Visit note: robot vacuum and mop for an online floor-care brand

The customer sells direct by parcel. Its present robot comes back for three reasons: wet carpets, dirty strips along walls, and hair that owners can't clear. It wants a robot that vacuums and mops in one run, 300,000 a year.

**Dock.** It is finished and can't change. It takes a round body of 350 mm, which backs in; near the floor its bay is square.
- Two charging pins, 82 mm apart and 60 mm above the floor, 20 V, 2 A.
- A water spout on the centre line and two guide pins 85 mm apart, all 33 mm up.
- A dust suction nozzle at the robot's left, 123 mm behind its centre and 58 mm up.

**Targets**
- Passes under furniture with a 115 mm gap; weighs 4.5 kg at most.
- Rated 14.4 V and 75 W; three hours on a charge at the quiet setting.
- 0.3 m/s on hard floors; crosses 20 mm door sills; stops at stairs.
- Fan suction of 10,000 Pa; holds 150 mL of dust and 70 mL of water between dockings.
- Wet cloth stays clear of carpet up to 8 mm deep, with no help from the owner.
- With its side against a skirting board, it mops to within 5 mm of it. In a square corner it sweeps to within 15 mm.
- Maps rooms in the dark.
- Owners clear wound hair without tools.
- Survives an 800 mm drop in its parcel, and meets IEC 60335-2-2.

Expect grit, pet hair, splashed water and daily use.

**Our side.** We mould plastics and assemble appliances. The toolroom wants at least 3 degrees of lean wherever the steel of two mould halves shuts together. The line has screwdrivers and hand presses, but no station for adjusting anything.

The designer's answer:

**What the brief comes to**

At 4.5 kg the robot weighs 44 N. The hardest moment for the drive is a 20 mm sill. With a tyre of 36 mm radius the load stands √(36² − 16²) = 32 mm short of the sill's edge, so a wheel carrying half the robot needs 22 N × 32 mm = 0.7 N m. The rest of the time the drive only has to overcome rolling and the drag of wet cloth.

**Where things go**

1. **Going straight, nothing rolls over the wet floor.** The mops come last, under the tail, and the caster is at the nose. A tail caster would balance more easily but would track through the mopped strip. The drive axle lies 1 mm from the body's centre, so the robot turns on the spot. The pads' outer edges then sweep a radius of 187 mm, so beside a wall it needs 12 mm of room to turn. From the nose back come caster, battery, roller, bin and fan.

2. **The tail is heavy.** Fan, water and mop drives all sit behind the axle. A 0.18 kg sintered steel block over the caster, 128 mm ahead of the axle, adds 1.8 N × 128 mm = 0.23 N m about the axle. It is dead weight, accepted to keep the nose down; whether it does so with tank and bin full and the pads lifted has still to be worked out from the centre of mass. The controller limits starts to 1 m/s².

3. **Mapping in the dark.** A laser scanner in a turret works without light. A camera alone would save the 19.5 mm that the turret stands above the lid, but can't see across a dark room. The turret's top is at 103 mm, inside the gap. Its cap slides 1.2 mm against a switch when it meets furniture.

**Walls, corners and carpet**

4. **The dry strip at the wall.** Two spinning pads, 133 mm apart, end 42 mm inside the body's side. A dragged cloth of the same width leaves the same strip and scrubs less. So the right pad's gearbox swings 44° about its motor and moves the pad 41 mm out, to about 1 mm inside the body's side. Swinging both would double the parts; the robot keeps walls on its right instead. With the pad out, 40 mm between the two stay dry, which the next lane must cover.

5. **The corner.** A round body touching both walls leaves the corner 175 × √2 = 247 mm from its centre. A fixed side brush, its hub at 149 mm and reaching 70 mm, stops 28 mm short. Swung 60° on a 34.3 mm arm, its hub stands at 178 mm and the bristles reach 248 mm.

6. **Arms that give way.** A torsion spring pushes each arm out, and a small gear motor's crank draws it in. The spring gives 0.08 N m with the brush out, or 0.08 / 0.034 = 2.4 N at the hub, so furniture pushes it back. A directly geared arm would take the knock in its teeth. With the arm in, the crank rests at dead centre and needs no current. The controller finds each end by the rise in the motor's current, so nothing is set on the line.

7. **Lifting without lift motors.** Pads and brush rise 10.5 mm. Separate lifts would need three more motors. Instead a cross pin in each spindle rides in a helical slot inside the last gear, and a greased shaft seal holds the spindle back. Reversing by 126° screws it up; running forward screws it down. The seal should lift about 3 N against 1 N of wet pad, which is still to be tested.

**Driving and pressing**

8. **Wheels.** Each hangs on a trailing arm that is also its gearbox, and drops 28 mm. The last stage is a ring gear inside the wheel, which saves width.
   - Ratio: 44/12 × 38/12 × 64/12 = 62. The motor's 5,600 rpm gives 90 rpm, or 0.34 m/s.
   - Torque: 7 mN m × 62 × 0.91³ = 0.33 N m. The current limit allows 1.2 N m against the 0.7 needed at a sill.
   - The spring pulls about 10 N on a 42.5 mm lever. That gives about 9 N at the tyre, 49 mm from the pivot, and the arm's weight makes it about 10 N. A stronger spring would take weight off the pads.

9. **Mop torque.** About 4 N on a pad, at a friction of 0.7 and a mean radius of 46 mm, needs 0.13 N m. The drive gives 6 mN m × 44.5 × 0.91³ = 0.20 N m at 200 rpm.

10. **Roller.** The finned rubber roller sits in a deck that floats on felt skids, so the fins keep touching uneven floors. A fixed roller would lose contact in hollows. A cam lifts the deck. The guard underneath opens with two pinch latches.

**Air, water and supply**

11. **Air path.** Air runs from roller to bin, filter, fan and a grille at the right rear. Rubber flaps shut the bin's inlet and its emptying port. The bin is 0.29 L inside, about 0.2 L of it ahead of the filter.

12. **Water.** An 80 mL tank at the tail feeds a twin pump and a nozzle over each pad. Overfilling runs down a standpipe onto the left pad.

13. **Battery.** Eight 18650 cells give 14.4 V × 6.4 Ah = 92 Wh. Three hours allows 31 W on average.

14. **Cables and hoses.** Leads cross above the moving deck on a tray, with slack at each arm. Hoses stay behind the main board.

**How it is made**

- Housings are moulded in PC-ABS, ABS and PC. The chassis, which surrounds the battery, and the bottom cover, which shuts it in from below, are in a V0 grade; a plain cover could feed a fire under the cells. Arches and windows lean 3 to 3.5° where the moulds shut. Straight, the small windows over the bin lid's catches and under the swing brackets' spring hooks would miss the toolroom's limit by the full 3°; they lean 3.5° too, and are up to 0.3 mm wider on a side for it.
- Gearboxes are glass-filled nylon, for stiffness. Nylon and acetal gears alternate, so that no gear runs on its own material.
- Roller core, rear lip and heat sink are sawn from extruded lengths. Foam seals, felts and cloth are die-cut.
- One headed steel stem serves both wheels and, for now, the caster. Its knurl is on a thinner tip, so it passes through the wheel's bush.
- Motors, fan, scanner, sensors, pump and battery are bought.

**Order of assembly and service**

1. Build wheel, roller, brush and mop modules on the bench.
2. Fit sensors, caster and counterweight to the chassis.
3. Lower in the modules, then fan, tank and main board, and plug in the leads.
4. Lower the upper shell and screw it on from below with six screws.
5. Fit scanner, turret, keypad and front trim, then the bumper.
6. Push up the battery, which plugs itself in, and close the bottom cover with five screws.
7. Add roller, guard, brush, pads, bin and lid.

The battery can be changed by removing the side brush and the bottom cover.

**Check against the brief**

- Dock: met. The body is 350 mm across, and contacts, valve, sockets and port sit where the dock wants them. At the tail's corners the pads stand 12 mm outside the round, where the bay is square.
- Height: met, 103 mm.
- Mass: met, 4.0 kg.
- Power: met by a limit in the controller. At their ratings fan, roller, wheels, brush and mops would take 42 + 12 + 12 + 24 = 90 W. While the pads work, the controller turns the fan down to 32 W and holds all else to 43 W, together 75 W. With the pads at rest the fan gets its 42 W, and all else is held to 75 − 42 = 33 W.
- Three hours: to be tested against the 31 W average.
- Speed: met, 0.34 m/s at the battery's nominal 14.4 V.
- Sills: missed as drawn. The torque is there, but a sharp 20 mm edge needs the tread blocks to hook it, and the caster, whose axle is only 12 mm up, can't roll over it: the sloping belly and the rounded fork must lift it. The belly's front edge is about 19 mm up, so it meets such a sill just below the top. That edge and the bumper's strips over it must rise above 20 mm, which leaves the two less than 2 mm of height under the chassis floor; how they share it has to be worked out, and their strength and the climb are then to be tested.
- Stairs: to be tested going forward, missed in reverse. The front sensors look 25 mm ahead of the caster's contact, which asks for 0.34² / 0.05 = 2.3 m/s² of braking. No sensor looks behind the robot, so the controller lets it reverse only over floor it has just crossed, and into the dock, which the receivers at its tail can see. As a fall could hurt someone, a cliff sensor must be added at the tail; room for it has to be found between the pads. The model that follows doesn't have this sensor yet, nor the raised edge for sills, the larger bin and the caster that comes out by hand, and each of them holds up its release.
- Suction: met at the fan with the pads at rest, where it is rated 12,000 Pa. While they work it should just reach 10,000 Pa, with nothing in hand, so its maker must confirm the figure at 32 W. Turned down to 75 − 48 = 27 W, to leave the other motors their ratings, it would give at most 12,000 × (27 / 42)^⅔ = 8,900 Pa. As 10,000 Pa takes 42 × (10 / 12)^1.5 = 32 W, the controller holds all else to 43 W; whether that still cleans well is to be tested.
- Dust: missed as drawn. There is room for about 200 mL, but 150 mL lying level would stand 150,000 / (106 × 44) = 32 mm deep, over the bin's inlet and all but the top 6 mm of the filter's mesh. The bin must grow, with inlet and filter raised clear of the dust; where the room comes from has to be worked out.
- Water: met, 80 mL.
- Carpet: to be tested. The 10.5 mm of lift leaves 2.5 mm to spare if the wheels sink right through the pile, but it depends on the seal's drag.
- Wall: met on the right side only, about 1 mm.
- Corner: to be tested. Straight bristles reach it, but the walls bend them on the way.
- Dark: met by the scanner.
- Hair: met for the roller and the side brush, missed for the caster, whose stem is held inside the chassis. A screw in the brush would ask for a tool, so a magnet in its spindle holds it by a steel pin, as it does the pads. The caster needs a stem of its own that pulls out downward, and a roller that comes out of its fork by hand; how they are held has to be worked out. All these grips have to be tested.
- Parcel drop and IEC 60335-2-2: to be tested. Magnets hold the lid with only about 9 N, so the packaging bears on the lid, round the turret, and holds it down.
- Grit, splashes and daily use: to be tested. Felt rings, shaft seals and a drain in the scanner's well are drawn for them; how many hours the brushed motors last has to be asked of their makers.
- Our line and 300,000 a year: not shown yet. Nothing needs adjusting, but the tank's lid, the bin's grip and the dust duct are welded and many parts are glued, which screwdrivers and hand presses can't do. Stations for welding and gluing, the moulds' cavities and the time per robot have to be planned.

design.py (build123d, millimetres) builds the pieces and their assembly, and ends with product, the parts list, where each made piece names the folder of its shop programs. Its other words: bodies: what moves as one, the first standing still; joins: how the copies of a body hold; joints: a tree, each at 0 in the pose drawn; stops: copies that meet at the end of a range; couples: gears, screws, belts and cables; followers: pushed along until they touch; rolls: how it runs on the floor; springs: their two ends; cables: drawn only; order: each copy with the way it comes from, and how far; show: about six seconds of the product at work; along: threaded on before the wire is fixed; bends: pressed aside as the other moves; limbs: a latch, tab or flap that bends as part of its piece; yearly: how many are made in a year; spec: the ratings, loads, sizes and flows of such a product; drives: what moves each axis; tools: tool points with their payload. Part 1 of 5:

FILE: design.py
"""Robot vacuum and mop, 350 mm: nose toward -y, its right side toward -x, standing on the floor."""
from functools import cache
from math import acos, atan2, cos, degrees, dist, pi, radians, sin, sqrt, tan

from build123d import *


# Mouldings
DRAFT = 0.7
WALL = 1.8
COVE, RIB_COVE = 0.9, 0.6          # radius of the inside corners between walls, and at the roots of ribs
SHUT_OFF = 3.5                     # lean of the faces on which a mould's halves shut
PILOT = {2.2: 1.7, 2.9: 2.25}      # cored holes for the thread-forming screws ST2.2 and ST2.9
CLEAR = {2.2: 2.5, 2.9: 3.3}
PRESSURE_ANGLE, BACKLASH = 20, 0.12

# Body: a bearing is an angle from +x, so that the nose is at 270
BODY_R, SKIN, LEAN = 175, 2.4, 0.6
RIM_Z, TOP_Z = 20.5, 82.6
FLOOR_Z, FLOOR_TOP = 22, 24.5
FLOOR_FRONT_R, FLOOR_REAR_R = 168.5, 172.3
DECK_Z, DECK_TOP, DECK_R = 78.3, 80.3, 168.5
LID_R, LID_Z, LID_TOP, LEDGE_R, LEDGE_COVE = 165, 80.7, 83.5, 168.2, 0.5
SHELL_START_Y, BUMPER_END_Y = 10, 1
SHELL_SCREWS = [(-158, 54), (137, 96), (156, 5), (-156, 5), (128, -87), (-56, -120)]
SHELL_SEAT_Z = 66
LID_MAGNETS = [(-125, 80), (125, 80), (-85, -45), (85, -45)]
MAGNET_Z = (74, 78.5)  # 1.5 apart, the four pairs hold about 9 N
LID_BOSS_D, LID_SEAT_D = 8.6, 9.8  # the magnets centre the lid; the seats leave room for the shrinkage of both mouldings
TRIM_PEGS, TRIM_CLIPS, CLIP_Z = [(-110, -90), (110, -90)], [(-60, -82, 1), (60, -82, 1), (-62, -146, -1), (62, -146, -1)], 74  # a clip's third number: the way it faces
SCOOP_W, SCOOP_Y, SCOOP_Z, LID_NOTCH_Y = 24, 147, 72.5, 155  # a finger goes under the lid at the tail
BOSS_TOP = 32  # the chassis's short bosses

# Bottom cover
BELLY_Z, BELLY_FLAT_R, COVER_R, COVER_EDGE_Z = 10, 105, 166, 17.5
NOSE_R, NOSE_Z = 160, 19.2  # the front edge is bevelled from here up to this height, to ride over sills
RECESS_R, RECESS_Z = 33.2, 15.4  # room for the lifted side brush
COVER_SCREWS = [(73, -120), (-90, -73), (-103, 23), (-150, 23.5), (146, 51)]
BAY = (-106.5, 106.5, -65, -1)
WHEEL_GAP = [(108.5, -49), (145.7, -49), (145.7, 15), (136.5, 15), (136.5, 36.5), (108.5, 36.5)]
CLIFFS = [(-51.5, -150), (51.5, -150), (-156, -29.5), (156, -29.5)]
CLIFF_L, CLIFF_W, CLIFF_Z, CLIFF_TOP = 17, 8, 18.2, 29
CARPET, CARPET_D, CARPET_Z = (-41, -131), 12, 21
TAIL_SCREW, TAIL_SEAT_Z = (0, 150), 28

# Bumper
BUMPER_TRAVEL, BUMPER_SKEW = 3, 1  # it skews about the middle of its two plungers
BUMPER_STOPS = (17, 22)  # the lugs on which it lands reach between these angles, each side of the nose
BUMPER_SCREWS = [(169, a) for a in (185.3, 208.3, 225.2, 256.7, 297.5, 325.1, 354.7)]
BUMPER_PEGS = [(169, 236.5), (169, 243)]  # they hold the strips' ends
THRESHOLD_Z = 22.5  # the lower edge is ramped up to here
NOTCH, NOTCH_Z = (213, 240), 40.5
STRIP_Z, STRIP_R = 20, 164
PLUNGER_X, PLUNGER_Y, PLUNGER_Z = 69, -146.5, 27.2  # where the return springs press
RETURN_SPRING = {"wire": 0.4, "outer": 5, "active_coils": 9, "free_length": 19, "fitted_length": 15, "ends": "closed"}  # 1.2 N as fitted, 2 N at the end of the travel
BARRIER_PEGS, SENSOR_PEG, SENSOR_HOLE, SENSOR_SLOT = [(-1.7, 7), (1.7, 7)], 1.6, 1.57, 0.4  # the pegs have crush ribs
VISOR = (132, 45, 48.5)           # width, height, middle
SIDE_WINDOW = (-49, 16, 34, 48)   # y, width, height, middle
REBATE, LASER_X, CAMERA_FACE = 1.3, 46, 166

# Rear wall
PANEL_HALF, PANEL_TOP = 57.5, 72
CONTACT_X, CONTACT_Z, CONTACT_T, STRIP_T = 41, 60, 0.46, 1.9
CONTACT_L, CONTACT_W, CONTACT_R, TAB_W, TAB_L = 19, 11, 5, 4, 6
RECEIVER, RECEIVER_Y = (26, 8), 167.5  # the docking receivers look through the dark strip
DIMPLE_X, DIMPLE_Z = 42.5, 33
VENT_Z, VENT_PITCH, VENT_H, VENT_ROWS = 32.5, 5, 2.4, 8
PORT_Y, PORT_Z = 123, 58
SPEAKER_Y, SPEAKER_Z, SPEAKER_SCREW, SPEAKER_SEAT = 29, 53.5, (-153.2, 33), 42

# Top
LIDAR, TURRET_R, TURRET_Z, TURRET_TOP = (0, -72), 35, 91.5, 103
WELL_R, WELL_Z, WELL_SEAT, WELL_SCREW_R = 47, 72, 76, 40.5
TURRET_LEGS, LIDAR_LUGS = (270, 30, 150), (210, 330, 60)
TURRET_TRAVEL, FOOT_W, COLLAR_D, COLLAR_TOP, TURRET_SWITCH = 1.2, 7.6, 4, 78, (28.5, -43)  # the cap slides aft on three collars, against a switch
LEAD_HOLE, KERB_TOP, LIDAR_SOCKET = (39.5, 288.5), 75.5, (35, 313)  # radius and bearing in the well
DRAIN, DRAIN_Z = (10, -34), 52  # a spill leaves the well behind the board and falls on the roller deck
KEYS_Y, KEY_PITCH, KEY_BOARD_Z, KEY_SCREW_X = -140, 13, 72.4, 23
KEYPAD_Z, KEY_SOCKET, ANTENNA = 81.5, (6.5, 7), (88, -112)
CAMERA_SCREWS, CAMERA_SEAT = [(-33, -146), (33, -146)], 41

# Main board and battery
BOARD_Z, BOARD_T = 59, 1.6
BOARD_OUTLINE = [(-48, -141, 3), (62, -141, 3), (118, -98, 3), (118, -69.5, 3), (-48, -69.5, 3)]
BOARD_SCREWS = [(-42, -114), (56, -135), (112, -74.5), (-42, -74.5)]
SOCKETS = {  # place, series, ways, and the bearing of the mouth (None: upward); only the two wheels' plugs are alike
    "battery": ((67, -83.5), "VH", 3, 90), "dock": ((80, -79.5), "XH", 3, 90), "fan": ((17.5, -79.5), "XH", 4, 90), "roller": ((29, -79.5), "XH", 2, 90),
    "right wheel": ((-28.5, -76.5), "PH", 8, 90), "left wheel": ((95.5, -76.5), "PH", 8, 90), "right mop": ((-10, -76.5), "PH", 7, 90), "left mop": ((45, -76.5), "PH", 9, 90),
    "lift": ((4.5, -76.5), "PH", 4, 90), "side brush": ((-41, -94), "PH", 5, 180), "lidar": ((13, -110), "PH", 6, None), "camera": ((18, -136), "ZH", 6, None),
    "keys": ((0, -136), "ZH", 5, None), "right sensors": ((-35.5, -136), "ZH", 8, None), "left sensors": ((40, -136), "ZH", 7, None)}
PROCESSOR, PROCESSOR_W = (45, -115.5), 30
SINK_X, SINK_Y, SINK_FOOT, SINK_TOP, SINK_FINS = (28, 82), (-128, -108), 26, 57.5, 4  # under the processor
PACK_AT, PACK_L, CELL_D, PACK_Z = (10.5, -86), 133, 18.5, 13.2
PACK_PLUG, PLUG_Z = (66, PACK_AT[1]), 49.5  # the pack plugs itself in as it goes up into its bay

# Gearing that the drives share: (module, teeth)
PINION, A_WHEEL, A_PINION, B_WHEEL, B_PINION = (0.5, 12), (0.5, 44), (0.7, 12), (0.7, 38), (0.8, 12)
RING_GEAR, MOP_GEAR, BRUSH_GEAR, IDLER, ROLLER_GEAR = (0.8, 64), (0.8, 46), (0.7, 46), (0.7, 26), (0.7, 24)
SHIFT, PINION_FACE = 0.3, 3.5
A_U = PINION[0] * (PINION[1] + A_WHEEL[1]) / 2      # u: along a gearbox from its motor's axis
B_U = A_U + A_PINION[0] * (A_PINION[1] + B_WHEEL[1]) / 2
WHEEL_U = B_U + B_PINION[0] * (RING_GEAR[1] - B_PINION[1]) / 2
MOP_U = B_U + B_PINION[0] * (B_PINION[1] + MOP_GEAR[1]) / 2
BRUSH_U = A_U + A_PINION[0] * (A_PINION[1] + BRUSH_GEAR[1]) / 2
IDLER_U = A_U + A_PINION[0] * (A_PINION[1] + IDLER[1]) / 2
ROLLER_U = IDLER_U + IDLER[0] * (IDLER[1] + ROLLER_GEAR[1]) / 2
SHALLOW, DEEP = 8.4, 16.4                           # room inside a gearbox
CASE_SEAT = -5.6                                    # under the heads of its screws
MOTOR_D, MOTOR_L, ROLLER_MOTOR_D, ROLLER_MOTOR_L = 24.4, 30.8, 27.7, 37.8
FACE_370, FACE_385 = (8, 2, 3, 17), (10, 2.3, 2.5, 16)  # RS-370 and RS-385 motors: boss, shaft, thread, and the distance of the two screws
TERMINALS, MOTOR_EDGE = (-8.5, 8.5), 0.8
SMALL_HUB, LARGE_HUB = (2.1, 3.4), (2.7, 4)          # a gear's thrust hub runs inside the first radius; its gate lies between the two
PIN_PRESS, PIN_PLAY = 0.02, 0.05                    # a gear's pin is pressed into the plate and slips into the case

# Swing of the side brush and the right mop: a spring pushes the arm out, and a crank draws it in and holds it at dead centre
BRACKET_Z, BRACKET_TOP = 8.3, 9.9
CRANK_R, CRANK_W, CRANK_PIN, CRANK_Z, CRANK_FOOT = 11, 6, 5, (2.2, 4.7), -3
COIL_WIRE, COIL_R, COIL_PITCH, COIL_TURN, COIL_FREE, COIL_LEG = 1, 14, 1.4, 1280, -200, 13.5  # wound up as fitted: 0.11 N m with the arm in, 0.08 with it out
COIL_AT, PEG_W, PEG_L, PEG_REACH = -151, 3, 5, 11  # where the coil starts, from the arm's line; its pegs stand so far along the legs

# Drive wheels
TRACK, TYRE_R, TYRE_W, HUB_R, AXLE_Y, BLOCKS = 242, 36, 22, 29.6, -1, 18
ARM_X, ARM_RISE, DROP = 134.8, 15, 33
ARM_MOTOR = (AXLE_Y - WHEEL_U * cos(radians(ARM_RISE)), TYRE_R + WHEEL_U * sin(radians(ARM_RISE)))
ARM_PIVOT, HORN, SPRING_POST, SPRING_X = (-50, 26.5), (-47, 69), (140.5, 28), 139.5
ARM_SCREWS = [(-9, 0), (14.5, -17), (59, 5.5)]
CRADLE_R, SHIELD_R, FELT_R = 14, 30, (27.4, 29.9)  # a felt ring shuts the ring gear in
HOOK_REACH = 2  # the spring's hooks bear on the far sides of the horn's pin and of the post
WHEEL_SPRING = {"wire": 0.7, "outer": 7, "active_coils": 41, "free_length": 41, "fitted_length": SPRING_POST[1] - HORN[0] + 2 * HOOK_REACH, "initial_tension": 1.5, "ends": "hooks"}  # 10 N at the tyre
HOOD, HOOD_TOP = (106.5, 148.5, -69, 38), 76
HOOD_SCREWS = [(152.5, -9), (135, -73), (102.5, 8)]
DROP_SWITCH = (103, -15.2, 40.6)  # its base; the motor presses the leaf 2 over the last 5 of the wheel's 28 of drop
STEM_D, STEM_L, STEM_TIP, STEM_STEP = 5, 24, 4.5, 14.1  # the knurl is on the thinner tip, so that it passes through the bush
STEM = [(0, -STEM_L), (STEM_TIP / 2 - 0.4, -STEM_L), (STEM_TIP / 2, 0.6 - STEM_L), (STEM_TIP / 2, -STEM_STEP - 0.25), (STEM_D / 2, -STEM_STEP), (STEM_D / 2, 0),
        (5.25, 0, 0.2), (5.25, 1.6, 0.2), (0, 1.6)]  # the head keeps both bush and hub on
AXLE_BOSS, AXLE_STEP = (-6, 10), 3.8

# Caster
CASTER, TRAIL, CASTER_R, CASTER_W, CASTER_WELL_R, CASTER_ROOF = (0, -132), 7, 12, 22, 24.5, 36.2
WEIGHT_Y, WEIGHT_L, WEIGHT_W, WEIGHT_H, WEIGHT_R, WEIGHT_Z = -129, 48, 40, 15, 4, CASTER_ROOF + 2  # the counterweight lies on the well's roof
WEIGHT_SCREWS, WEIGHT_BORE, WEIGHT_SOCKET, WEIGHT_SEAT = [(x, WEIGHT_Y) for x in (-17, 17)], 12, 5.6, WEIGHT_Z + WEIGHT_H - WALL

# Roller deck
ROLLER_Y, ROLLER_R, ROLLER_X, FINS, FIN_TWIST = -39, 19, (-88.5, 80.5), 6, 72
CORE_D, CORE_WALL = 21, 2.5
TUNNEL_R, DECK_END, DECK_FOOT, SHELF_Z = 20.3, 85, 8.5, 16
GUARD, GUARD_Z, MOUTH = (-100, 100, -61.2, -5.6), 5, (-90, 81, -53.6, -24.4)
LIP = [(-21.3, GUARD_Z), (-24.2, GUARD_Z), (-27, 0.8), (-26.3, 0.3), (-23.7, 3.6), (-21.3, 3.6)]
SKID_X, SKID_Y, SKID_T = (-78.5, -23.5, 14.5, 69.5), -17, 4.5  # riding on them, the deck presses the fins 0.9 on the floor
LATCH_X, LATCH_Y, LATCH_HALF, LATCH_GRIP, LATCH_WALL, LATCH_TRAVEL = (-52.5, 44.5), (-14.6, -9.1), 15, 6.3, 1.4, 3
LATCH_WING, LATCH_SPRING_Z, LATCH_TOP = 19.6, 12.8, 15.4
DECK_PIVOT, EAR_X, GEAR_RISE = (8, 26), (-68, 40.5), 36
DECK_SCREWS = [(-46, 43), (-13.5, 13.2)]
ROLLER_SCREWS = [(-9, 0), (25, 13.2), (25, -13.2)]
DUCT_X, DUCT_Z, DUCT_END = (-34, 26), (30, 41), 9.4
BELLOWS_OUTSIDE, BELLOWS_INSIDE = [(3.2, -3), (3.2, 0.4), (5.2, 2.9), (2.2, 6.3)], [(2, -3), (2, 0.2), (4.3, 2.9), (1.2, 6.3)]
DECK_DROP, DECK_LIFT, FLANGE_Z = 2.8, 9, 28.1  # the deck floats 2.3 below the floor line, and then lies on its flange
CAM_AT, CAM_R, CAM_THROW, CAM_TURN, TAIL_TOP = (-76, 24, 36), 4.8, 1.6, 60, 32
CAM_POSTS, CAM_SEAT, CAM_LUG = [(-80, 14.4), (-80, 33.6)], 32, 4

# Lift of the side brush and the mops: a cross pin in a helical slot
LIFT, LIFT_TURN, PIN_LOW, SLOT_HALF = 10.5, 126, 2.9, 1.5
BRUSH_PRESS, MOP_PRESS = 6, 14  # the slot runs on below the floor line: bristles are pressed 0.5, pads 1.2
SPINDLE_D, SPINDLE_L, SOCKET, SLEEVE = 10, 18.8, 6.5, (5.1, 7.1)
MOP_SOCKET = 6.8  # the stem of a pad, or of the side brush, still slips in when the steel sleeve is pressed on and the spindle is wet
BRUSH_CAM, MOP_CAM = 15.8, 18
WEAR_BORE, WEAR_L, WEAR_TOP = 9.5, 15, -3.5  # the steel sleeve that the seal runs on
SEAL_D, SEAL_W, SEAL_Z = 15, 3, -3.7  # rotary shaft seal 10 x 15 x 3; its face, from the underside of the case
LIFT_SENSOR, LIFT_SENSOR_Z = (MOP_U + 3.8, 0), 4

# Side brush
BRUSH, BRUSH_ARM, BRUSH_SWING, BRUSH_Z = (-115, -95), 135, 60, 29.8
BRUSH_PIVOT = (BRUSH[0] - BRUSH_U * cos(radians(BRUSH_ARM)), BRUSH[1] - BRUSH_U * sin(radians(BRUSH_ARM)))
BRUSH_HUB_R, BRUSH_ARMS, TUFT_OFFSET, TUFT_ROOT, TUFT_TIP = 15, (172, 292, 52), 10.5, 29, 69
BRUSH_FOOT, BRUSH_ARM_TOP = 1.6, 4.6
BRUSH_SCREWS = [(-9, 0), (19, 15.5), (19, -15.5)]
BRUSH_SERVO, BRUSH_RISE, BRUSH_POSTS = 65, 5.4, [(-66, -117), (-75, -81)]  # its crank turns above the arm, so much higher than the mop's
STOP_R, STOP_AT, STOP_HALF = 19.2, -15, 8  # the post that ends the swing both ways: from the pivot, bearing, and half its angle

# Mops
MOP, PAD_R, HOLDER_R, HOLDER_Z = (66.5, 100), 66.8, 64.5, 6
MOP_ARM, MOP_SWING, MOP_Z = 62, 44, 43
MOP_PIVOT = (-MOP[0] - MOP_U * cos(radians(MOP_ARM)), MOP[1] - MOP_U * sin(radians(MOP_ARM)))
MOP_SCREWS = [(-9, 0), (39, 17.5), (39, -17.5)]
MOP_SERVO, MOP_POSTS, LEFT_MOP_POSTS = 172, [(-141, 54), (-136, 74), (-71, 50)], [(110.5, 60), (40, 104)]
SWING_PLATE = [(-152, 39.5, 20), (-66, 39.5, 6), (-46, 100, 14), (-58, 127, 5), (-106, 127, 12), (-137, 94, 40), (-152, 70, 30)]
PLATE_SCREWS = [(-66, 132), (-151, 43.5), (-66, 35)]
NOZZLES = [(-81, 134), (38, 122)]

# Air and water
BIN, BIN_Z, BIN_TOP, BIN_WALL = (-55, 55, 15, 75), FLOOR_TOP, 76, 2.2  # 0.29 litres
SKIRT_Z, CATCH_Z, CATCH_W = 69.3, (72.4, 74.2), 10
GRIP_Y, FLAP_Z, FLAP_ROOT, FLAP_OPEN = 41, 36.75, 4.75, 75
FILTER, FILTER_Y, GASKET_H = (76, 9, 42), 61.5, 41  # the gasket ends above the fillet of the bin's floor
FAN, FAN_R, FAN_Z, FAN_OUT, FAN_SEAT = (-8, 118), 31, 38.5, 160, 43
FAN_LUGS, FAN_LUG_R = (215, 335, 108), 35.5
INLET_Y, INLET_SCREWS = 77.3, [(-39.2, 84), (39.2, 84)]
DUST_FROM, DUST_WAY = (58, 53), 49.2
TANK_R, TANK_ARC, TANK_CORNER, TANK_TOP, TANK_SCREWS = (142, 167.5), (53, 84), 3.2, 74.4, [(52, 126.5), (27, 134.5)]
OVERFLOW_AT, OVERFLOW_D, OVERFLOW_TOP = (150, 58), 4.8, 72.6  # what the dock fills beyond 80 mL runs onto the left pad
PUMP, PUMP_SCREWS = (134, 63), [(125, 76), (125, 50)]
TRAY_Z, TRAY_TOP, TRAY_SCREWS = 52.7, 55.1, [(-68, -70), (88, -70), (-45.5, 1)]


# ---------------------------------------------------------------- sketches

def polar(radius, angle, about=(0, 0)):
    """A point at an angle from +x."""
    return about[0] + radius * cos(radians(angle)), about[1] + radius * sin(radians(angle))


def outline(*corners):
    """A polygon; a third number at a corner is its radius."""
    edges, ends = [], []
    for before, here, after in zip(corners[-1:] + corners[:-1], corners, corners[1:] + corners[:1]):
        at = Vector(*here[:2])
        if len(here) == 2 or not here[2]:
            ends.append((at, at))
            continue
        back, ahead = (Vector(*before[:2]) - at).normalized(), (Vector(*after[:2]) - at).normalized()
        half = acos(back.dot(ahead)) / 2
        ends.append((at + back * (here[2] / tan(half)), at + ahead * (here[2] / tan(half))))
        edges.append(Edge.make_three_point_arc(ends[-1][0], at + (back + ahead).normalized() * (here[2] / sin(half) - here[2]), ends[-1][1]))
    edges += [Edge.make_line(a[1], b[0]) for a, b in zip(ends, ends[1:] + ends[:1]) if (a[1] - b[0]).length > 1e-6]
    return Face(Wire.combine(edges)[0])


def disc(radius, at=(0, 0)):
    return Face(Wire.make_circle(radius, Plane((at[0], at[1], 0))))


def ring(inner, outer, at=(0, 0)):
    return disc(outer, at) - disc(inner, at)


def slab(x0, x1, y0, y1, radius=0):
    return outline((x0, y0, radius), (x1, y0, radius), (x1, y1, radius), (x0, y1, radius))


def tile(at, length, width, radius=0, angle=0):
    """A rectangle about its middle."""
    return Pos(at[0], at[1]) * Rot(0, 0, angle) * slab(-length / 2, length / 2, -width / 2, width / 2, radius)


def hexagon(across):
    return outline(*[polar(across / sqrt(3), a) for a in range(0, 360, 60)])


def sector(inner, outer, start, end, about=(0, 0)):
    arc = lambda r: Edge.make_three_point_arc(*[polar(r, a, about) for a in (start, (start + end) / 2, end)])
    sides = [Edge.make_line(polar(inner, a, about), polar(outer, a, about)) for a in (start, end)]
    return Face(Wire.combine([arc(inner), arc(outer), *sides])[0])


def belt(circles, grow=0):
    """The outline of a belt round circles (x, y, radius), given anticlockwise."""
    circles = [(x, y, r + grow) for x, y, r in circles]
    pairs = list(zip(circles, circles[1:] + circles[:1]))
    normals = [degrees(atan2(b[1] - a[1], b[0] - a[0]) - acos((a[2] - b[2]) / dist(a[:2], b[:2]))) for a, b in pairs]
    edges = [Edge.make_line(polar(a[2], n, a), polar(b[2], n, b)) for (a, b), n in zip(pairs, normals)]
    for circle, start, end in zip(circles, normals[-1:] + normals[:-1], normals):
        edges.append(Edge.make_three_point_arc(*[polar(circle[2], start + (end - start) % 360 * k / 2, circle) for k in range(3)]))
    return Face(Wire.combine(edges)[0])


def slot(a, b, width):
    return belt([(*a, width / 2), (*b, width / 2)])


def teeth(module, count, shift=0.0, gap=False, inside=False):
    """An involute gear with a tooth (or a gap) on +x; inside: the hole of a ring gear."""
    pitch = module * count / 2
    base = pitch * cos(radians(PRESSURE_ANGLE))
    root, tip = (pitch + module * (shift + k) for k in ((-0.85, 1.25) if inside else (-1.25, 1)))
    involute = lambda r: tan(acos(base / r)) - acos(base / r)
    thick = module * (pi / 2 + 2 * shift * tan(radians(PRESSURE_ANGLE))) + BACKLASH / (2 if inside else -2)
    half = lambda r: degrees(thick / (2 * pitch) + involute(pitch) - involute(max(r, base)))
    foot = root if root > base - 0.05 else base
    edges = []
    for k in range(count):
        mid = (k + gap / 2) * 360 / count
        for side in (-1, 1):
            if foot > root:
                edges.append(Edge.make_line(*[polar(r, mid + side * half(r)) for r in (root, foot)]))
            edges.append(Edge.make_three_point_arc(*[polar(r, mid + side * half(r)) for r in (foot, foot + 0.45 * (tip - foot), tip)]))
        edges.append(Edge.make_line(polar(tip, mid - half(tip)), polar(tip, mid + half(tip))))
        edges.append(Edge.make_line(polar(root, mid + half(root)), polar(root, mid + 360 / count - half(root))))
    return Face(Wire.combine(edges, 1e-6)[0])


# ---------------------------------------------------------------- features

def edges_at(shape, z):
    return [edge for edge in shape.edges() if all(abs((edge @ t).Z - z) < 1e-4 for t in (0, 0.5, 1))]


def flared(solid, z, way, radius):
    """A solid that stands on a face at z, with a fillet round its foot."""
    box = solid.bounding_box()
    floor = prism(slab(box.min.X - 5, box.max.X + 5, box.min.Y - 5, box.max.Y + 5), z, z - way, 0)
    standing = solid.fuse(floor)
    foot = [edge for edge in edges_at(standing, z) if edge.distance_to(solid) < 1]
    return standing.fillet(radius, foot).cut(floor).solid()


def prism(sketch, z0, z1, draft=DRAFT, on=Plane.XY, root=0, tip=0):
    """The sketch at z0, extruded to z1; it narrows by the draft on the way (widens, if that is negative). root, tip: fillets at z0 and z1."""
    solids = []
    for face in sketch.faces():
        solid = Solid.extrude(Pos(0, 0, z0) * face, (0, 0, z1 - z0))
        if draft:
            sides = [f for f in solid.faces() if abs(f.normal_at().Z) < 0.5]
            solid = solid.draft(sides, Plane((0, 0, z0), z_dir=(0, 0, z1 - z0)), draft)
        if tip:
            solid = solid.fillet(tip, edges_at(solid, z1))
        if root:
            solid = flared(solid, z0, z1 - z0, root)
        solids.append(on.from_local_coords(solid))
    return solids[0] if len(solids) == 1 else Compound(solids)


def pad(sketches, z0, z1, draft=DRAFT, on=Plane.XY, mode=Mode.ADD, **fillets):
    """Extrudes one sketch or several into the part being built."""
    add([s for sketch in (sketches if isinstance(sketches, list) else [sketches]) for s in prism(sketch, z0, z1, draft, on, **fillets).solids()], mode=mode)


def pocket(sketches, z0, z1, draft=DRAFT, on=Plane.XY, **fillets):
    """Cuts from the mouth at z0 to the floor at z1."""
    pad(sketches, z0, z1, draft, on, Mode.SUBTRACT, **fillets)


def discs(diameter, places):
    return [disc(diameter / 2, at) for at in places]


def holes(diameter, places, z0, z1, on=Plane.XY):
    pocket(discs(diameter, places), z0, z1, 0, on)


def turned(*profile, at=(0, 0)):
    """A solid of revolution about z from (r, z) corners, with radii as in an outline."""
    return Pos(at[0], at[1]) * Solid.revolve(Plane.XZ.from_local_coords(outline(*profile)), 360, Axis.Z)


def facing(angle, at=(0, 0, 0)):
    """A plane whose normal points outward at that bearing, with its y up."""
    return Plane(at, x_dir=(*polar(1, angle + 90), 0), z_dir=(*polar(1, angle), 0))


def grown(sketch, by):
    return Face(sketch.faces()[0].outer_wire().offset_2d(by, kind=Kind.INTERSECTION))


def pilots(size, places, z0, z1, on=Plane.XY):
    """Cored holes for thread-forming screws, from the mouth at z0."""
    pocket(discs(PILOT[size] + 0.05, places), z0, z1, 0.5, on)


def peg_holes(pegs, z0, z1):
    """For a sensor's two pegs, which stand in a line along x: a hole that locates it, and a slot that keeps it from turning."""
    first, (x, y) = pegs
    pocket([disc(SENSOR_HOLE / 2, first), slot((x - SENSOR_SLOT / 2, y), (x + SENSOR_SLOT / 2, y), SENSOR_HOLE)], z0, z1, 0)


def towers(places, top, core=4.4):
    """Tall bosses on the chassis floor, cored from below."""
    pad(discs(core + 3, places), FLOOR_TOP, top, root=RIB_COVE)
    pocket(discs(core, places), FLOOR_Z, top - 7.5)
    pilots(2.2, places, top, top - 6)


def hats(places):
    """Feet that slip over the chassis's short bosses."""
    pad(discs(9.6, places), FLOOR_TOP, BOSS_TOP + 2)
    pocket(discs(6.5, places), FLOOR_TOP, BOSS_TOP)
    holes(CLEAR[2.9], places, BOSS_TOP, BOSS_TOP + 2)


def barrel(depth):
    """The body's leaning side, so far inside its outer face."""
    lean = tan(radians(LEAN))
    return Solid.make_cone(BODY_R - depth + lean * (RIM_Z + 10), BODY_R - depth - lean * (110 - RIM_Z), 120, Plane((0, 0, -10), x_dir=(*polar(1, 2), 0)))


def layer(sketch, bearing, outer, inner, draft=0):
    """What a sketch, seen from that bearing, cuts from the body's side between two depths."""
    return (prism(sketch, 95, 180, draft, facing(bearing)) & barrel(outer)) - barrel(inner)


def both(places):
    """Places on the left side, and the same on the right."""
    return [(side * x, y) for side in (-1, 1) for x, y in places]


def flat(frame, *point):
    """Where a point of the product lies in a frame's plane."""
    return tuple(frame.to_local_coords(Vector(*point)))[:2]


# Frames of the gearboxes: on the motor's axis at the inner face of its plate, x along the gears, z toward the motor
ARM_WAY = (0, cos(radians(ARM_RISE)), -sin(radians(ARM_RISE)))
ARMS = [Plane((side * ARM_X, *ARM_MOTOR), x_dir=ARM_WAY, z_dir=(-side, 0, 0)) for side in (-1, 1)]
ROLLER_BOX = Plane((DECK_END + WALL, *polar(ROLLER_U, GEAR_RISE, (ROLLER_Y, ROLLER_R))), x_dir=(0, *polar(-1, GEAR_RISE)), z_dir=(-1, 0, 0))
BRUSH_BOX = Plane((*BRUSH_PIVOT, BRUSH_Z), x_dir=(*polar(1, BRUSH_ARM), 0))
MOP_BOXES = [Plane((*MOP_PIVOT, MOP_Z), x_dir=(*polar(1, MOP_ARM), 0)), Plane((-MOP_PIVOT[0], MOP_PIVOT[1], MOP_Z), x_dir=(*polar(1, 180 - MOP_ARM), 0))]


# ---------------------------------------------------------------- gears

def pinion(face):
    with BuildPart() as part:
        pad(teeth(*PINION, SHIFT), 0, PINION_FACE, 0)
        holes(face[1] - 0.06, [(0, 0)], 0, PINION_FACE)  # pressed on the motor's knurled shaft
    return part.part


@cache
def make_motor_pinion():
    return pinion(FACE_370)


def make_roller_pinion():
    return pinion(FACE_385)


@cache
def make_first_gear():
    with BuildPart() as part:
        pad(teeth(*A_WHEEL, -SHIFT, gap=True), 0, 3, 0)
        pocket(ring(2.6, 8.6), 0, 1.4, 5)
        pad(teeth(*A_PINION, SHIFT), 3, 7.6, 0)
        pad(disc(2.2), 0, -0.3, 0)  # thrust hubs
        pad(disc(SMALL_HUB[1]), 7.6, 7.9, 0)
        holes(2.15, [(0, 0)], -1, 8)
    return part.part


@cache
def make_second_gear():
    with BuildPart() as part:
        pad(teeth(*B_WHEEL, -SHIFT, gap=True), 0, 4, 0)
        pocket(ring(3.4, 10.2), 0, 2.2, 5)
        pad(teeth(*B_PINION, SHIFT), 4, 12, 0)
        pad(disc(LARGE_HUB[1]), 12, 12.3, 0)
        pocket(disc(1.6), 12.3, 6, 0.5)
        pocket(disc(1.6), 0, 6, 0.5)
    return part.part


def make_idler_gear():
    with BuildPart() as part:
        pad(teeth(*IDLER, -SHIFT, gap=True), 0, 4, 0)
        pocket(ring(2.6, 6.2), 0, 2.2, 5)
        pad(disc(SMALL_HUB[1]), 4, 4.4, 0)
        holes(2.15, [(0, 0)], 0, 5)
    return part.part


def make_roller_gear():
    with BuildPart() as part:
        pad(teeth(*ROLLER_GEAR, SHIFT), -4.6, -0.6, 0)
        pad(disc(6.9), -0.6, 0, 0)
        pad(disc(6.04), 0, 6, 0)  # seat of a 6801 bearing
        pocket(tile((0, 0), 6.3, 6.3, 0.6), 6, 1.8)  # square socket for the roller
        pocket(disc(4.4), -4.6, 0, 2)
    return part.part


@cache
def make_swing_crank():
    """About its gear motor's shaft; the pin hangs below the web, on +x."""
    pin = (CRANK_R, 0)
    with BuildPart() as part:
        pad(slot((0, 0), pin, CRANK_W), *CRANK_Z, 0)
        pad(disc(CRANK_W / 2), 0, 6.2, 0)
        pad(disc(CRANK_PIN / 2, pin), CRANK_Z[0], CRANK_FOOT, 0.5)
        pocket(disc(1, pin), CRANK_Z[1], CRANK_FOOT + 1.6, 0.5)
        pocket(disc(1.46) & slab(-2, 2, -0.96, 2), 0, 6.2, 0)  # N20 D shaft
    return part.part


def coil_point(turn, radius, along):
    """A point of the arm spring's plan: so far out and so far on along the tangent, after so many degrees of coil."""
    return polar(along, -turn - 90, polar(radius, -turn))


COIL_TIPS = [(*coil_point(0, COIL_R, -COIL_LEG), 0), (*coil_point(COIL_TURN, COIL_R, COIL_LEG), COIL_PITCH * COIL_TURN / 360)]


@cache
def make_arm_spring():
    """A left-hand torsion spring round the arm's motor; its lower leg bears on the bracket."""
    with BuildPart() as part:
        with BuildLine() as path:
            turns = Helix(COIL_PITCH, COIL_TIPS[1][2], COIL_R, lefthand=True)
            Line(turns @ 0 - (turns % 0) * COIL_LEG, turns @ 0)
            Line(turns @ 1, turns @ 1 + (turns % 1) * COIL_LEG)
        with BuildSketch(Plane(turns @ 0 - (turns % 0) * COIL_LEG, z_dir=turns % 0)):
            Circle(COIL_WIRE / 2)
        sweep(path=path.wire())
    return part.part


def beside_leg(turn, along, inner, outer, corner=0):
    """The plan of a peg at one leg of the arm spring; inner and outer count outward from the middle of the wire."""
    return outline(*[(*coil_point(turn, COIL_R + out, along + side * PEG_W / 2), corner) for out, side in ((inner, 1), (outer, 1), (outer, -1), (inner, -1))])


def ramp(above, press):
    """What lies over the two helical ramps of a lift cam, so far above the path of the cross pin; its ends lean for draft."""
    margin, rate, top = 12, LIFT / LIFT_TURN, 21
    inner, outer, ribs = SLEEVE[0] - 0.5, SLEEVE[1] + 0.5, []
    for k in range(13):
        turn = (press + LIFT_TURN + 2 * margin) * k / 12 - press - margin
        z = PIN_LOW + above + turn * rate
        lean = (top - z) * tan(radians(DRAFT)) * (k / 6 - 1)
        ribs.append(Rot(0, 0, turn) * Wire.make_polygon([(inner, 0, z), (outer, 0, z), (outer, lean, top), (inner, lean, top)]))
    over = Solid.make_loft(ribs)
    return [over, Rot(0, 0, 180) * over]


def lift_gear(size, face, height, press):
    """An output gear whose hub is the lower half of the lift cam."""
    rim = size[0] * size[1] / 2 - 3
    with BuildPart() as part:
        pad(ring(*SLEEVE), 0, height - 1.2, 0.5)
        add(ramp(-SLOT_HALF, press), mode=Mode.SUBTRACT)
        pad(ring(*SLEEVE), 0, -2.1, 0)  # journal
        add(prism(teeth(*size, -SHIFT, gap=True), 0, face, 0) - prism(disc(rim), face, 1.5, 0, tip=COVE) - prism(disc(SLEEVE[1]), 0, 1.5, 0.5))
    return part.part


def lift_cap(height, press, journal, shoulder=0):
    """The upper half of the lift cam: two helical fingers under a ring that is pressed on the gear's two posts."""
    foot = height - 5 - shoulder
    grip = prism(disc(SLEEVE[1] - foot * tan(radians(0.5)) - 0.04), foot, height - 1.2, 0.5)
    with BuildPart() as part:
        pad([sector(SLEEVE[0], SLEEVE[1] + 0.05, a - press - 11, a + LIFT_TURN + 11) for a in (0, 180)], height - 1.2, 2)
        add(Compound(ramp(SLOT_HALF, press)), mode=Mode.INTERSECT)
        pad(ring(SLEEVE[0], journal), height - 1.2, height, 0)
        add(prism(disc(journal), height - 5, height - 1.2, 0) - grip)
        if shoulder:
            add(prism(disc(9.1), foot, height - 5, 0) - grip)
    return part.part


def make_brush_gear():
    return lift_gear(BRUSH_GEAR, 4.4, BRUSH_CAM, BRUSH_PRESS)


def make_brush_cam():
    return lift_cap(BRUSH_CAM, BRUSH_PRESS, 8.5)


@cache
def make_left_mop_gear():
    return lift_gear(MOP_GEAR, 6.5, MOP_CAM, MOP_PRESS)


def make_right_mop_gear():
    return mirror(make_left_mop_gear(), Plane.XZ)


@cache
def make_left_mop_cam():
    return lift_cap(MOP_CAM, MOP_PRESS, 8.54, 1)  # seat and shoulder of a 6803 bearing, which takes the pad's thrust


def make_right_mop_cam():
    return mirror(make_left_mop_cam(), Plane.XZ)


def spindle_blank():
    """A lift spindle about its cross pin, with a round bore above."""
    seat = WEAR_BORE / 2 + 0.04
    add(turned((0, -SPINDLE_L), (seat - 0.3, -SPINDLE_L), (seat, 0.3 - SPINDLE_L), (seat, WEAR_TOP), (SPINDLE_D / 2, WEAR_TOP), (SPINDLE_D / 2, 2.2), (0, 2.2)))
    pocket(disc(2.7), 2.2, -5.5)
    pocket(disc(0.98), -6, 6, 0, Plane.YZ)


@cache
def make_mop_spindle():
    with BuildPart() as part:
        spindle_blank()
        pocket(hexagon(MOP_SOCKET), -SPINDLE_L, 8 - SPINDLE_L, 0.5)
        holes(6.06, [(0, 0)], 8 - SPINDLE_L, 11 - SPINDLE_L)  # magnet
    return part.part


def make_brush_spindle():
    with BuildPart() as part:
        spindle_blank()
        pocket(hexagon(MOP_SOCKET), -SPINDLE_L, 8 - SPINDLE_L, 0.5)
        holes(5.95, [(0, 0)], 8 - SPINDLE_L, 11 - SPINDLE_L)  # magnet, so that the brush pulls off by hand; pressed in, as glue doesn't hold on acetal
    return part.part


# ---------------------------------------------------------------- gearboxes

def motor_screws(face):
    return [(0, -face[3] / 2), (0, face[3] / 2)]


def pin_seat(d, u, mouth, floor):
    """The hole in a case that a gear's pin slips into, with a lead-in."""
    r = (d + PIN_PLAY) / 2
    add(turned((0, floor), (r, floor), (r, mouth - 0.4), (r + 0.3, mouth), (0, mouth), at=(u, 0)), mode=Mode.SUBTRACT)


def gate_relief(hub, u, face, way):
    """A ring sunk into the wall that a gear's hub runs on, so that the scar of its gate stays free."""
    pocket(ring(hub[0], hub[1] + 0.4, (u, 0)), face, face + 0.6 * way, 0)


def gear_case(circles, screws, depth, pins):
    """The tray that holds the gears, below z = 0, with a sunk seat for each screw."""
    pad(belt(circles) + discs(8.2, screws), 0, -depth - WALL)
    pocket(belt(circles, -WALL), 0, -depth, tip=RIB_COVE)
    pad(discs(7.2, screws) + [slab(screws[0][0] - 4.7, screws[0][0], -3.55, 3.55)], -depth, -4)
    pocket(discs(5.2, screws), 0, -4)
    pocket(discs(4.9, screws), -depth - WALL, CASE_SEAT)
    holes(CLEAR[2.2], screws, CASE_SEAT, -4)
    for u, d in pins:
        pin_seat(d, u, -depth, -depth - WALL)


def gusset(shelf, case):
    """Where a shelf leaves the floor of a shallow case, the wall above it leans the other way."""
    pad(shelf & (grown(case, 0.4) - grown(case, -1.2)), -SHALLOW, 0)


def motor_plate(sketch, screws, pins, face=FACE_370):
    """The plate that shuts a gearbox and carries its motor, above z = 0."""
    pad(sketch + discs(8.2, screws), 0, WALL, 0)
    pad(discs(4.8, screws), 0, -4)
    pilots(2.2, screws, -4, WALL)
    holes(face[0] + 0.1, [(0, 0)], 0, WALL)  # the motor's boss
    holes(face[2] + 0.2, motor_screws(face), 0, WALL)
    for u, d in pins:
        holes(d - PIN_PRESS, [(u, 0)], 0, WALL)


def spindle_nose(u, depth):
    """Pivot stub, and the nose that holds the lift gear's journal and the drag seal."""
    foot = -depth - WALL
    pad(disc(9.1, (u, 0)), foot, foot + SEAL_Z)
    holes(SEAL_D, [(u, 0)], foot + SEAL_Z, foot + SEAL_Z + SEAL_W)
    holes(2 * SLEEVE[1] + 0.2, [(u, 0)], foot + SEAL_Z, -depth)
    pad(ring(SLEEVE[1] + 0.1, 8.6, (u, 0)), -depth, 0.15 - depth, 0)
    pad(disc(4.5), foot, foot - 0.25, 0)
    pad(disc(2.5), foot, foot - 2.1, 0)


def crank_centre(swing):
    """How far from an arm's pivot the crank stands, for its dead centres to lie at the ends of the swing."""
    return CRANK_R / sin(radians(swing / 2))


def swing_lever(circles, rest, swing, rise):
    """The collar on which an arm swings, the peg that the spring pushes, and the lever that the crank, at the bearing `rest`, draws in."""
    line, face, tip = Rot(0, 0, rest - swing / 2), -CRANK_PIN / 2, crank_centre(swing) + CRANK_R + 2
    lever = line * outline((10, face), (tip, face), (tip, face - 3), (10, face - 7))
    pad(disc(13.8), WALL, BRACKET_TOP + rise)
    pocket(disc(MOTOR_D / 2 + 0.25), BRACKET_TOP + rise, WALL, 0.5, tip=MOTOR_EDGE)
    pad(Rot(0, 0, COIL_AT) * beside_leg(COIL_TURN, PEG_REACH, COIL_WIRE / 2, COIL_WIRE / 2 + PEG_L, 1.2), WALL, BRACKET_TOP + rise + 7.2, 0.5)
    if rise:  # a rib on the plate
        pad(lever - disc(13), 0, WALL, 0)
        pad(line * slab(16.3, tip, face - 2.4, face), WALL, rise - 0.5, 0.5)
    else:  # stepped down, to pass under the crank's shaft
        pad((lever & disc(20)) - disc(13), 0, WALL, 0)
        pad((lever & disc(20)) - belt(circles, 0.4), 0, -0.5, 0)
        pad(lever - belt(circles, 0.4), -0.5, CRANK_FOOT, 0)

def swing_bracket(pivot, arm, bearing, swing, rise, posts):
    """Upper bearing of a swinging arm, seat of its gear motor and stops of its crank, about the arm's pivot."""
    motor, feet = polar(crank_centre(swing), bearing), [(x - pivot[0], y - pivot[1]) for x, y in posts]
    under, top, face = BRACKET_Z + rise, BRACKET_TOP + rise, COIL_WIRE / 2 + 0.1
    peg, lip = (Rot(0, 0, arm + COIL_AT) * beside_leg(0, -PEG_REACH, *span) for span in ((face, face + PEG_L), (-face, face)))
    stop = CRANK_R / tan(radians(swing / 2)) - CRANK_W / 2 - 0.03
    ribs = [Rot(0, 0, bearing + side * swing / 2) * slab(14.5, stop, -1, 1) for side in (-1, 1)]
    with BuildPart() as part:
        pad(disc(16) + [slot(polar(8, bearing), motor, 17), *[slot(polar(20, bearing), foot, 9) for foot in feet[:2]], slot((0, 0), feet[2], 9), slot((0, 0), tuple(peg.center())[:2], 10),
                        sector(10, stop, bearing - swing / 2 - 4, bearing + swing / 2 + 4)], under, top, 0)
        pad(disc(16), under, WALL + 0.2)
        pad(ribs, under, CRANK_Z[0] + rise, 0.5)
        pad(peg, top, top + 2.6, 0)
        pad(lip, top + 1.4, top + 2.6, 0)  # the spring's lower leg is hooked under it
        pocket(grown(lip, 0.2), under, top, SHUT_OFF)  # the steel under the hook comes through here
        pocket(disc(13.95), WALL + 0.2, top)
        holes(CLEAR[2.2], feet, under, top)
        holes(4.2, [motor], under, top)
        holes(1.8, [polar(4.5, bearing + a, motor) for a in (90, -90)], under, top)
    return part.part


# ---------------------------------------------------------------- drive wheels

KNUCKLE, HORN_AT = flat(ARMS[0], 0, *ARM_PIVOT), flat(ARMS[0], 0, *HORN)
ARM_CIRCLES = [(*KNUCKLE, 4.5), (WHEEL_U, 0, 13.5), (B_U, 0, 16.4), (0, 0, 14.6)]
HORN_PLAN = belt([(*HORN_AT, 3.4), (HORN_AT[0], 12, 6)])


@cache
def make_right_arm_case():
    with BuildPart() as part:
        gear_case(ARM_CIRCLES, ARM_SCREWS, SHALLOW, [(A_U, 2)])
        pad(disc(3.1, (B_U, 0)), -SHALLOW, -4.55)
        pin_seat(3, B_U, -4.55, -SHALLOW - WALL)
        pad(disc(3.9, KNUCKLE), -SHALLOW, -5)
        pocket(disc(2.2, KNUCKLE), 0, -5, 0)
        holes(3.97, [KNUCKLE], -SHALLOW - WALL, -5)
        pad(HORN_PLAN - belt(ARM_CIRCLES, -1), -SHALLOW - WALL, -SHALLOW, 0)  # horn for the spring
        gusset(HORN_PLAN, belt(ARM_CIRCLES))
        pad(disc(2.04, HORN_AT), -SHALLOW, 0, 0.5)
    return part.part


def inside_ring_gear():
    """The room that the wheel's teeth leave for the hood; the pinion's window lies in its leaning side."""
    axle = (WHEEL_U, 0)
    return prism(outline(*[polar(24.7, a, axle) for a in (90, 159, 173, 187, 201, 270)]), 0, 10, SHUT_OFF)


@cache
def make_right_arm_plate():
    axle, second = (WHEEL_U, 0), (B_U, 0)
    with BuildPart() as part:
        motor_plate(belt(ARM_CIRCLES) + disc(SHIELD_R, axle) + HORN_PLAN, ARM_SCREWS, [(A_U, 2)])
        web = slot(polar(13.9, degrees(atan2(KNUCKLE[1], KNUCKLE[0]))), KNUCKLE, 2)
        for sketch, top, root in ((disc(CRADLE_R + 0.3), 28.3, COVE), (disc(4, KNUCKLE), 25.6, 0.4), (web, 25.6, RIB_COVE)):  # cradle round the motor, and the pivot's boss
            add(prism(sketch, WALL, top, 0.6, root=root) & prism(belt(ARM_CIRCLES), WALL, top, 0))
        pocket(disc(MOTOR_D / 2 + 0.4), 28.3, WALL, 0.6, tip=MOTOR_EDGE)
        pocket(disc(2.19, KNUCKLE), 25.6, 0, 0.5)
        pad(sector(FELT_R[0] - 1.3, FELT_R[0] - 0.1, -160, 160, axle), WALL, WALL + 0.6, 0)  # locates the felt
        pad(disc(5.4, axle), WALL, AXLE_BOSS[1], root=COVE)
        pad(disc(4.6, axle), 0, AXLE_BOSS[0])
        holes(STEM_TIP - 0.03, [axle], *AXLE_BOSS)  # reamed, for the axle's knurled tip
        pocket(disc(STEM_D / 2 + 0.06, axle), AXLE_BOSS[1], AXLE_STEP, 0.5)
        add(turned((0, AXLE_BOSS[1] - 0.8), (STEM_D / 2 - 0.1, AXLE_BOSS[1] - 0.8), (STEM_D / 2 + 0.5, AXLE_BOSS[1]), (0, AXLE_BOSS[1]), at=axle), mode=Mode.SUBTRACT)
        add(prism(disc(8, second), WALL, 9.8) & inside_ring_gear())  # hood over the last pinion
        pocket(disc(6.4, second), 0, 7.95, 0.5)
        holes(3 - PIN_PRESS, [second], 7.95, 9.8)
        gate_relief(SMALL_HUB, A_U, 0, 1)
        gate_relief(LARGE_HUB, B_U, 7.95, 1)
    return part.part


def make_left_arm_case():
    return mirror(make_right_arm_case(), Plane.XZ)


def make_left_arm_plate():
    return mirror(make_right_arm_plate(), Plane.XZ)


@cache
def wheel_rim():
    """Its ribs key the tyre against turning and walking off."""
    ease = TYRE_W / 2 * tan(radians(DRAFT))
    with BuildPart() as rim:
        add(turned((0, -TYRE_W / 2), (HUB_R - ease, -TYRE_W / 2), (HUB_R, 0), (HUB_R - ease, TYRE_W / 2), (0, TYRE_W / 2)))
        for side in (-1, 1):
            pad([tile(polar(HUB_R + 0.5, a), 2.6, 2, angle=a) for a in range(0, 360, 360 // BLOCKS)], 0, side * 7)
    return rim.part


@cache
def make_wheel():
    """About its axle; +z is the side toward the arm."""
    with BuildPart() as part:
        add(wheel_rim())
        pocket(teeth(*RING_GEAR, SHIFT, inside=True), TYRE_W / 2, 3.6, 0)
        pocket(disc(27.5), -TYRE_W / 2, 0.8, tip=COVE)
        pad(disc(7), 0.8, -4.4, root=COVE)
        pad([tile(polar(17, a), 22, 1.6, angle=a) for a in range(0, 360, 45)], 0.8, -4, root=RIB_COVE)
        holes(8.92, [(0, 0)], -4.4, 3.6)  # sintered bush
        add(turned((27, -8.6), (27.9, -7.6), (27.9, -7.2), (27, -6)), mode=Mode.SUBTRACT)  # groove for the cap's bead
    return part.part


@cache
def make_wheel_cap():
    with BuildPart() as part:
        add(turned((0, -TYRE_W / 2), (27.3, -TYRE_W / 2), (27.35, -8.05), (27.82, -7.5), (27.82, -7.3), (27.2, -6.5), (0, -6.5)))
        pocket(disc(26), -6.5, 1.6 - TYRE_W / 2, tip=RIB_COVE)
        pocket(ring(20, 21), -TYRE_W / 2, 0.3 - TYRE_W / 2, 0)
    return part.part


@cache
def make_tyre():
    """Two rows of siped blocks, half a pitch apart."""
    pitch = 360 / BLOCKS
    block = [(-2.6, -0.41), (0, -0.35), (0, -0.15), (-0.4, -0.12), (0, -0.09), (0, 0.09), (-0.4, 0.12), (0, 0.15), (0, 0.35), (-2.6, 0.41)]
    with BuildPart() as part:
        for side in (-1, 1):
            row = outline(*[polar(TYRE_R + r, (k + f + side / 4) * pitch) for k in range(BLOCKS) for r, f in block])
            pad(row, 0, side * TYRE_W / 2, 0)
        pad(disc(TYRE_R - 0.8), -0.6, 0.6, 0)  # centre rib
        add(wheel_rim(), mode=Mode.SUBTRACT)
    return part.part


@cache
def make_stem():
    """Axle of a drive wheel and stem of the caster."""
    with BuildPart() as part:
        add(turned(*STEM))
    return part.part


def coil(spring):
    with BuildPart() as part:
        pad(ring(spring["outer"] / 2 - spring["wire"], spring["outer"] / 2), 0, spring["fitted_length"], 0)
    return part.part


@cache
def make_wheel_spring():
    return coil(WHEEL_SPRING)


@cache
def make_return_spring():
    return coil(RETURN_SPRING)


def cradle_dropped():
    """Where the wheel motor's axis lies (y, z) when the wheel hangs on its stop."""
    reach, angle = dist(ARM_MOTOR, ARM_PIVOT), degrees(atan2(ARM_MOTOR[1] - ARM_PIVOT[1], ARM_MOTOR[0] - ARM_PIVOT[0]))
    return polar(reach, angle - DROP, ARM_PIVOT)


def hood_windows():
    """For the motor, whose drop the rear edge stops, for the outer arch, and for a boss of the chassis."""
    inner, outer, front, _ = HOOD
    stop = cradle_dropped()[0] + CRADLE_R
    return [prism(sketch, FLOOR_TOP, top, SHUT_OFF) for sketch, top in ((slab(inner - 3, inner + 8.2, front - 3, stop + 1.45), 68),
            (tile((outer - 1, ARM_PIVOT[0]), 4, 10.4), 32), (tile((outer - 1, COVER_SCREWS[3][1]), 4, 7.2), 28.2))]


@cache
def make_left_wheel_hood():
    inner, outer, front, rear = HOOD
    with BuildPart() as part:
        pad(slab(inner, outer, front, rear, 5), FLOOR_TOP, HOOD_TOP, 0.5, tip=COVE + WALL)
        hats(HOOD_SCREWS)
        pocket(slab(inner + WALL, outer - WALL, front + WALL, rear - WALL, 3.2), FLOOR_TOP, HOOD_TOP - 2, 0.5, tip=COVE)
        add(hood_windows(), mode=Mode.SUBTRACT)
        pad(tile((ARM_X - 0.9, AXLE_Y), 2.4, 14), HOOD_TOP - 2, TYRE_R + SHIELD_R, root=COVE)  # the arm carries the robot on this rib
        pad([slab(inner + 1.7, outer - 1.7, y, y + 1.3) for y in (-60, 32)], HOOD_TOP - 2, HOOD_TOP - 6, root=RIB_COVE)
    return part.part


def make_right_wheel_hood():
    return mirror(make_left_wheel_hood(), Plane.YZ)


# ---------------------------------------------------------------- caster

def fork_room():
    """The hollow of the caster's bowl, round the roller's housing."""
    half = CASTER_W / 2 + 0.5 + WALL
    with BuildPart() as room:
        add(turned((0, 8.8), (15.6, 8.8, 5), (20, 17.5, 18), (20.6, 28), (0, 28)))
        pocket(slab(-half, half, TRAIL - CASTER_R - 1 - WALL, 30, 4), 5, 28)
        pocket(tile((0, TRAIL), 44, 7), 5, 15.5)
    return room.part


def make_caster_fork():
    """About its stem, on the floor."""
    gap, room = CASTER_W / 2 + 0.5, fork_room()
    with BuildPart() as part:
        add(turned((0, 7), (16.7, 7, 7), (21.8, 17, 20), (22.4, 27), (0, 27)))
        add(room, mode=Mode.SUBTRACT)
        pocket(slab(-gap, gap, TRAIL - CASTER_R - 1, 30, 2.2), 5, 25, tip=COVE)
        pad(disc(4.6), 27, CASTER_ROOF - 0.1)
        holes(STEM_TIP - 0.05, [(0, 0)], 26.1, CASTER_ROOF)
        pocket(disc(STEM_D / 2 + 0.1), CASTER_ROOF, 33.5, 5)
        pocket(tile((0, TRAIL), 31, 3.6), 5, 9.4)
        pocket(disc(1.48, (TRAIL, CASTER_R)), -25, 25, 0, Plane.YZ)
    return part.part


def make_caster_roller():
    half = CASTER_W / 2
    with BuildPart() as part:
        add(turned((1.66, -half), (3.3, -half), (3.5, -1, COVE), (9.1, -1, COVE), (9.3, 0.2 - half), (CASTER_R - 1, 0.2 - half), (CASTER_R + 0.35, 0, 45),
                   (CASTER_R - 1, half - 0.2), (9.3, half - 0.2), (9.1, 1, COVE), (3.5, 1, COVE), (3.3, half), (1.66, half), (1.56, 0)))
    return part.part


def make_counterweight():
    """Keeps the caster on the floor when tank and bin are full and the wet pads are lifted."""
    with BuildPart() as part:
        pad(tile((0, WEIGHT_Y), WEIGHT_L, WEIGHT_W, WEIGHT_R), WEIGHT_Z, WEIGHT_Z + WEIGHT_H, 0)
        holes(WEIGHT_BORE, [CASTER], WEIGHT_Z, WEIGHT_Z + WEIGHT_H)
        holes(WEIGHT_SOCKET, WEIGHT_SCREWS, WEIGHT_Z, WEIGHT_SEAT)
        holes(CLEAR[2.2], WEIGHT_SCREWS, WEIGHT_SEAT, WEIGHT_Z + WEIGHT_H)
    return part.part


# ---------------------------------------------------------------- roller deck

ROLLER_AXIS = (ROLLER_Y, ROLLER_R)
HOOKS, HOOK_W = [(x, -54.5) for x in (-96.7, 90)], 3.6
LATCH_BACK, LATCH_MID = LATCH_GRIP + LATCH_WALL, sum(LATCH_Y) / 2
LATCH_SEAT = LATCH_BACK + RETURN_SPRING["fitted_length"]


def at_latches(inner, outer, y0, y1, radius=0):
    """A rectangle at each latch; inner and outer count outward from its middle."""
    return [slab(*sorted((x + side * inner, x + side * outer)), y0, y1, radius) for x, side in zip(LATCH_X, (-1, 1))]


def latch_windows():
    return at_latches(-LATCH_HALF - LATCH_TRAVEL - 0.2, LATCH_HALF + 0.05, LATCH_Y[0] - 0.2, 0)


def arch(radius, foot):
    """The tunnel's section, seen along x."""
    flare = (ROLLER_R - foot) * tan(radians(1))
    return sector(1, radius, 0, 180, ROLLER_AXIS) + outline((ROLLER_Y - radius - flare, foot), (ROLLER_Y + radius + flare, foot), (ROLLER_Y + radius, ROLLER_R), (ROLLER_Y, ROLLER_R + 2), (ROLLER_Y - radius, ROLLER_R))


def duct_bore():
    return prism(slab(-DUCT_X[1], -DUCT_X[0], *DUCT_Z, 3), DUCT_END, ROLLER_Y + 6, 0.6, facing(90))
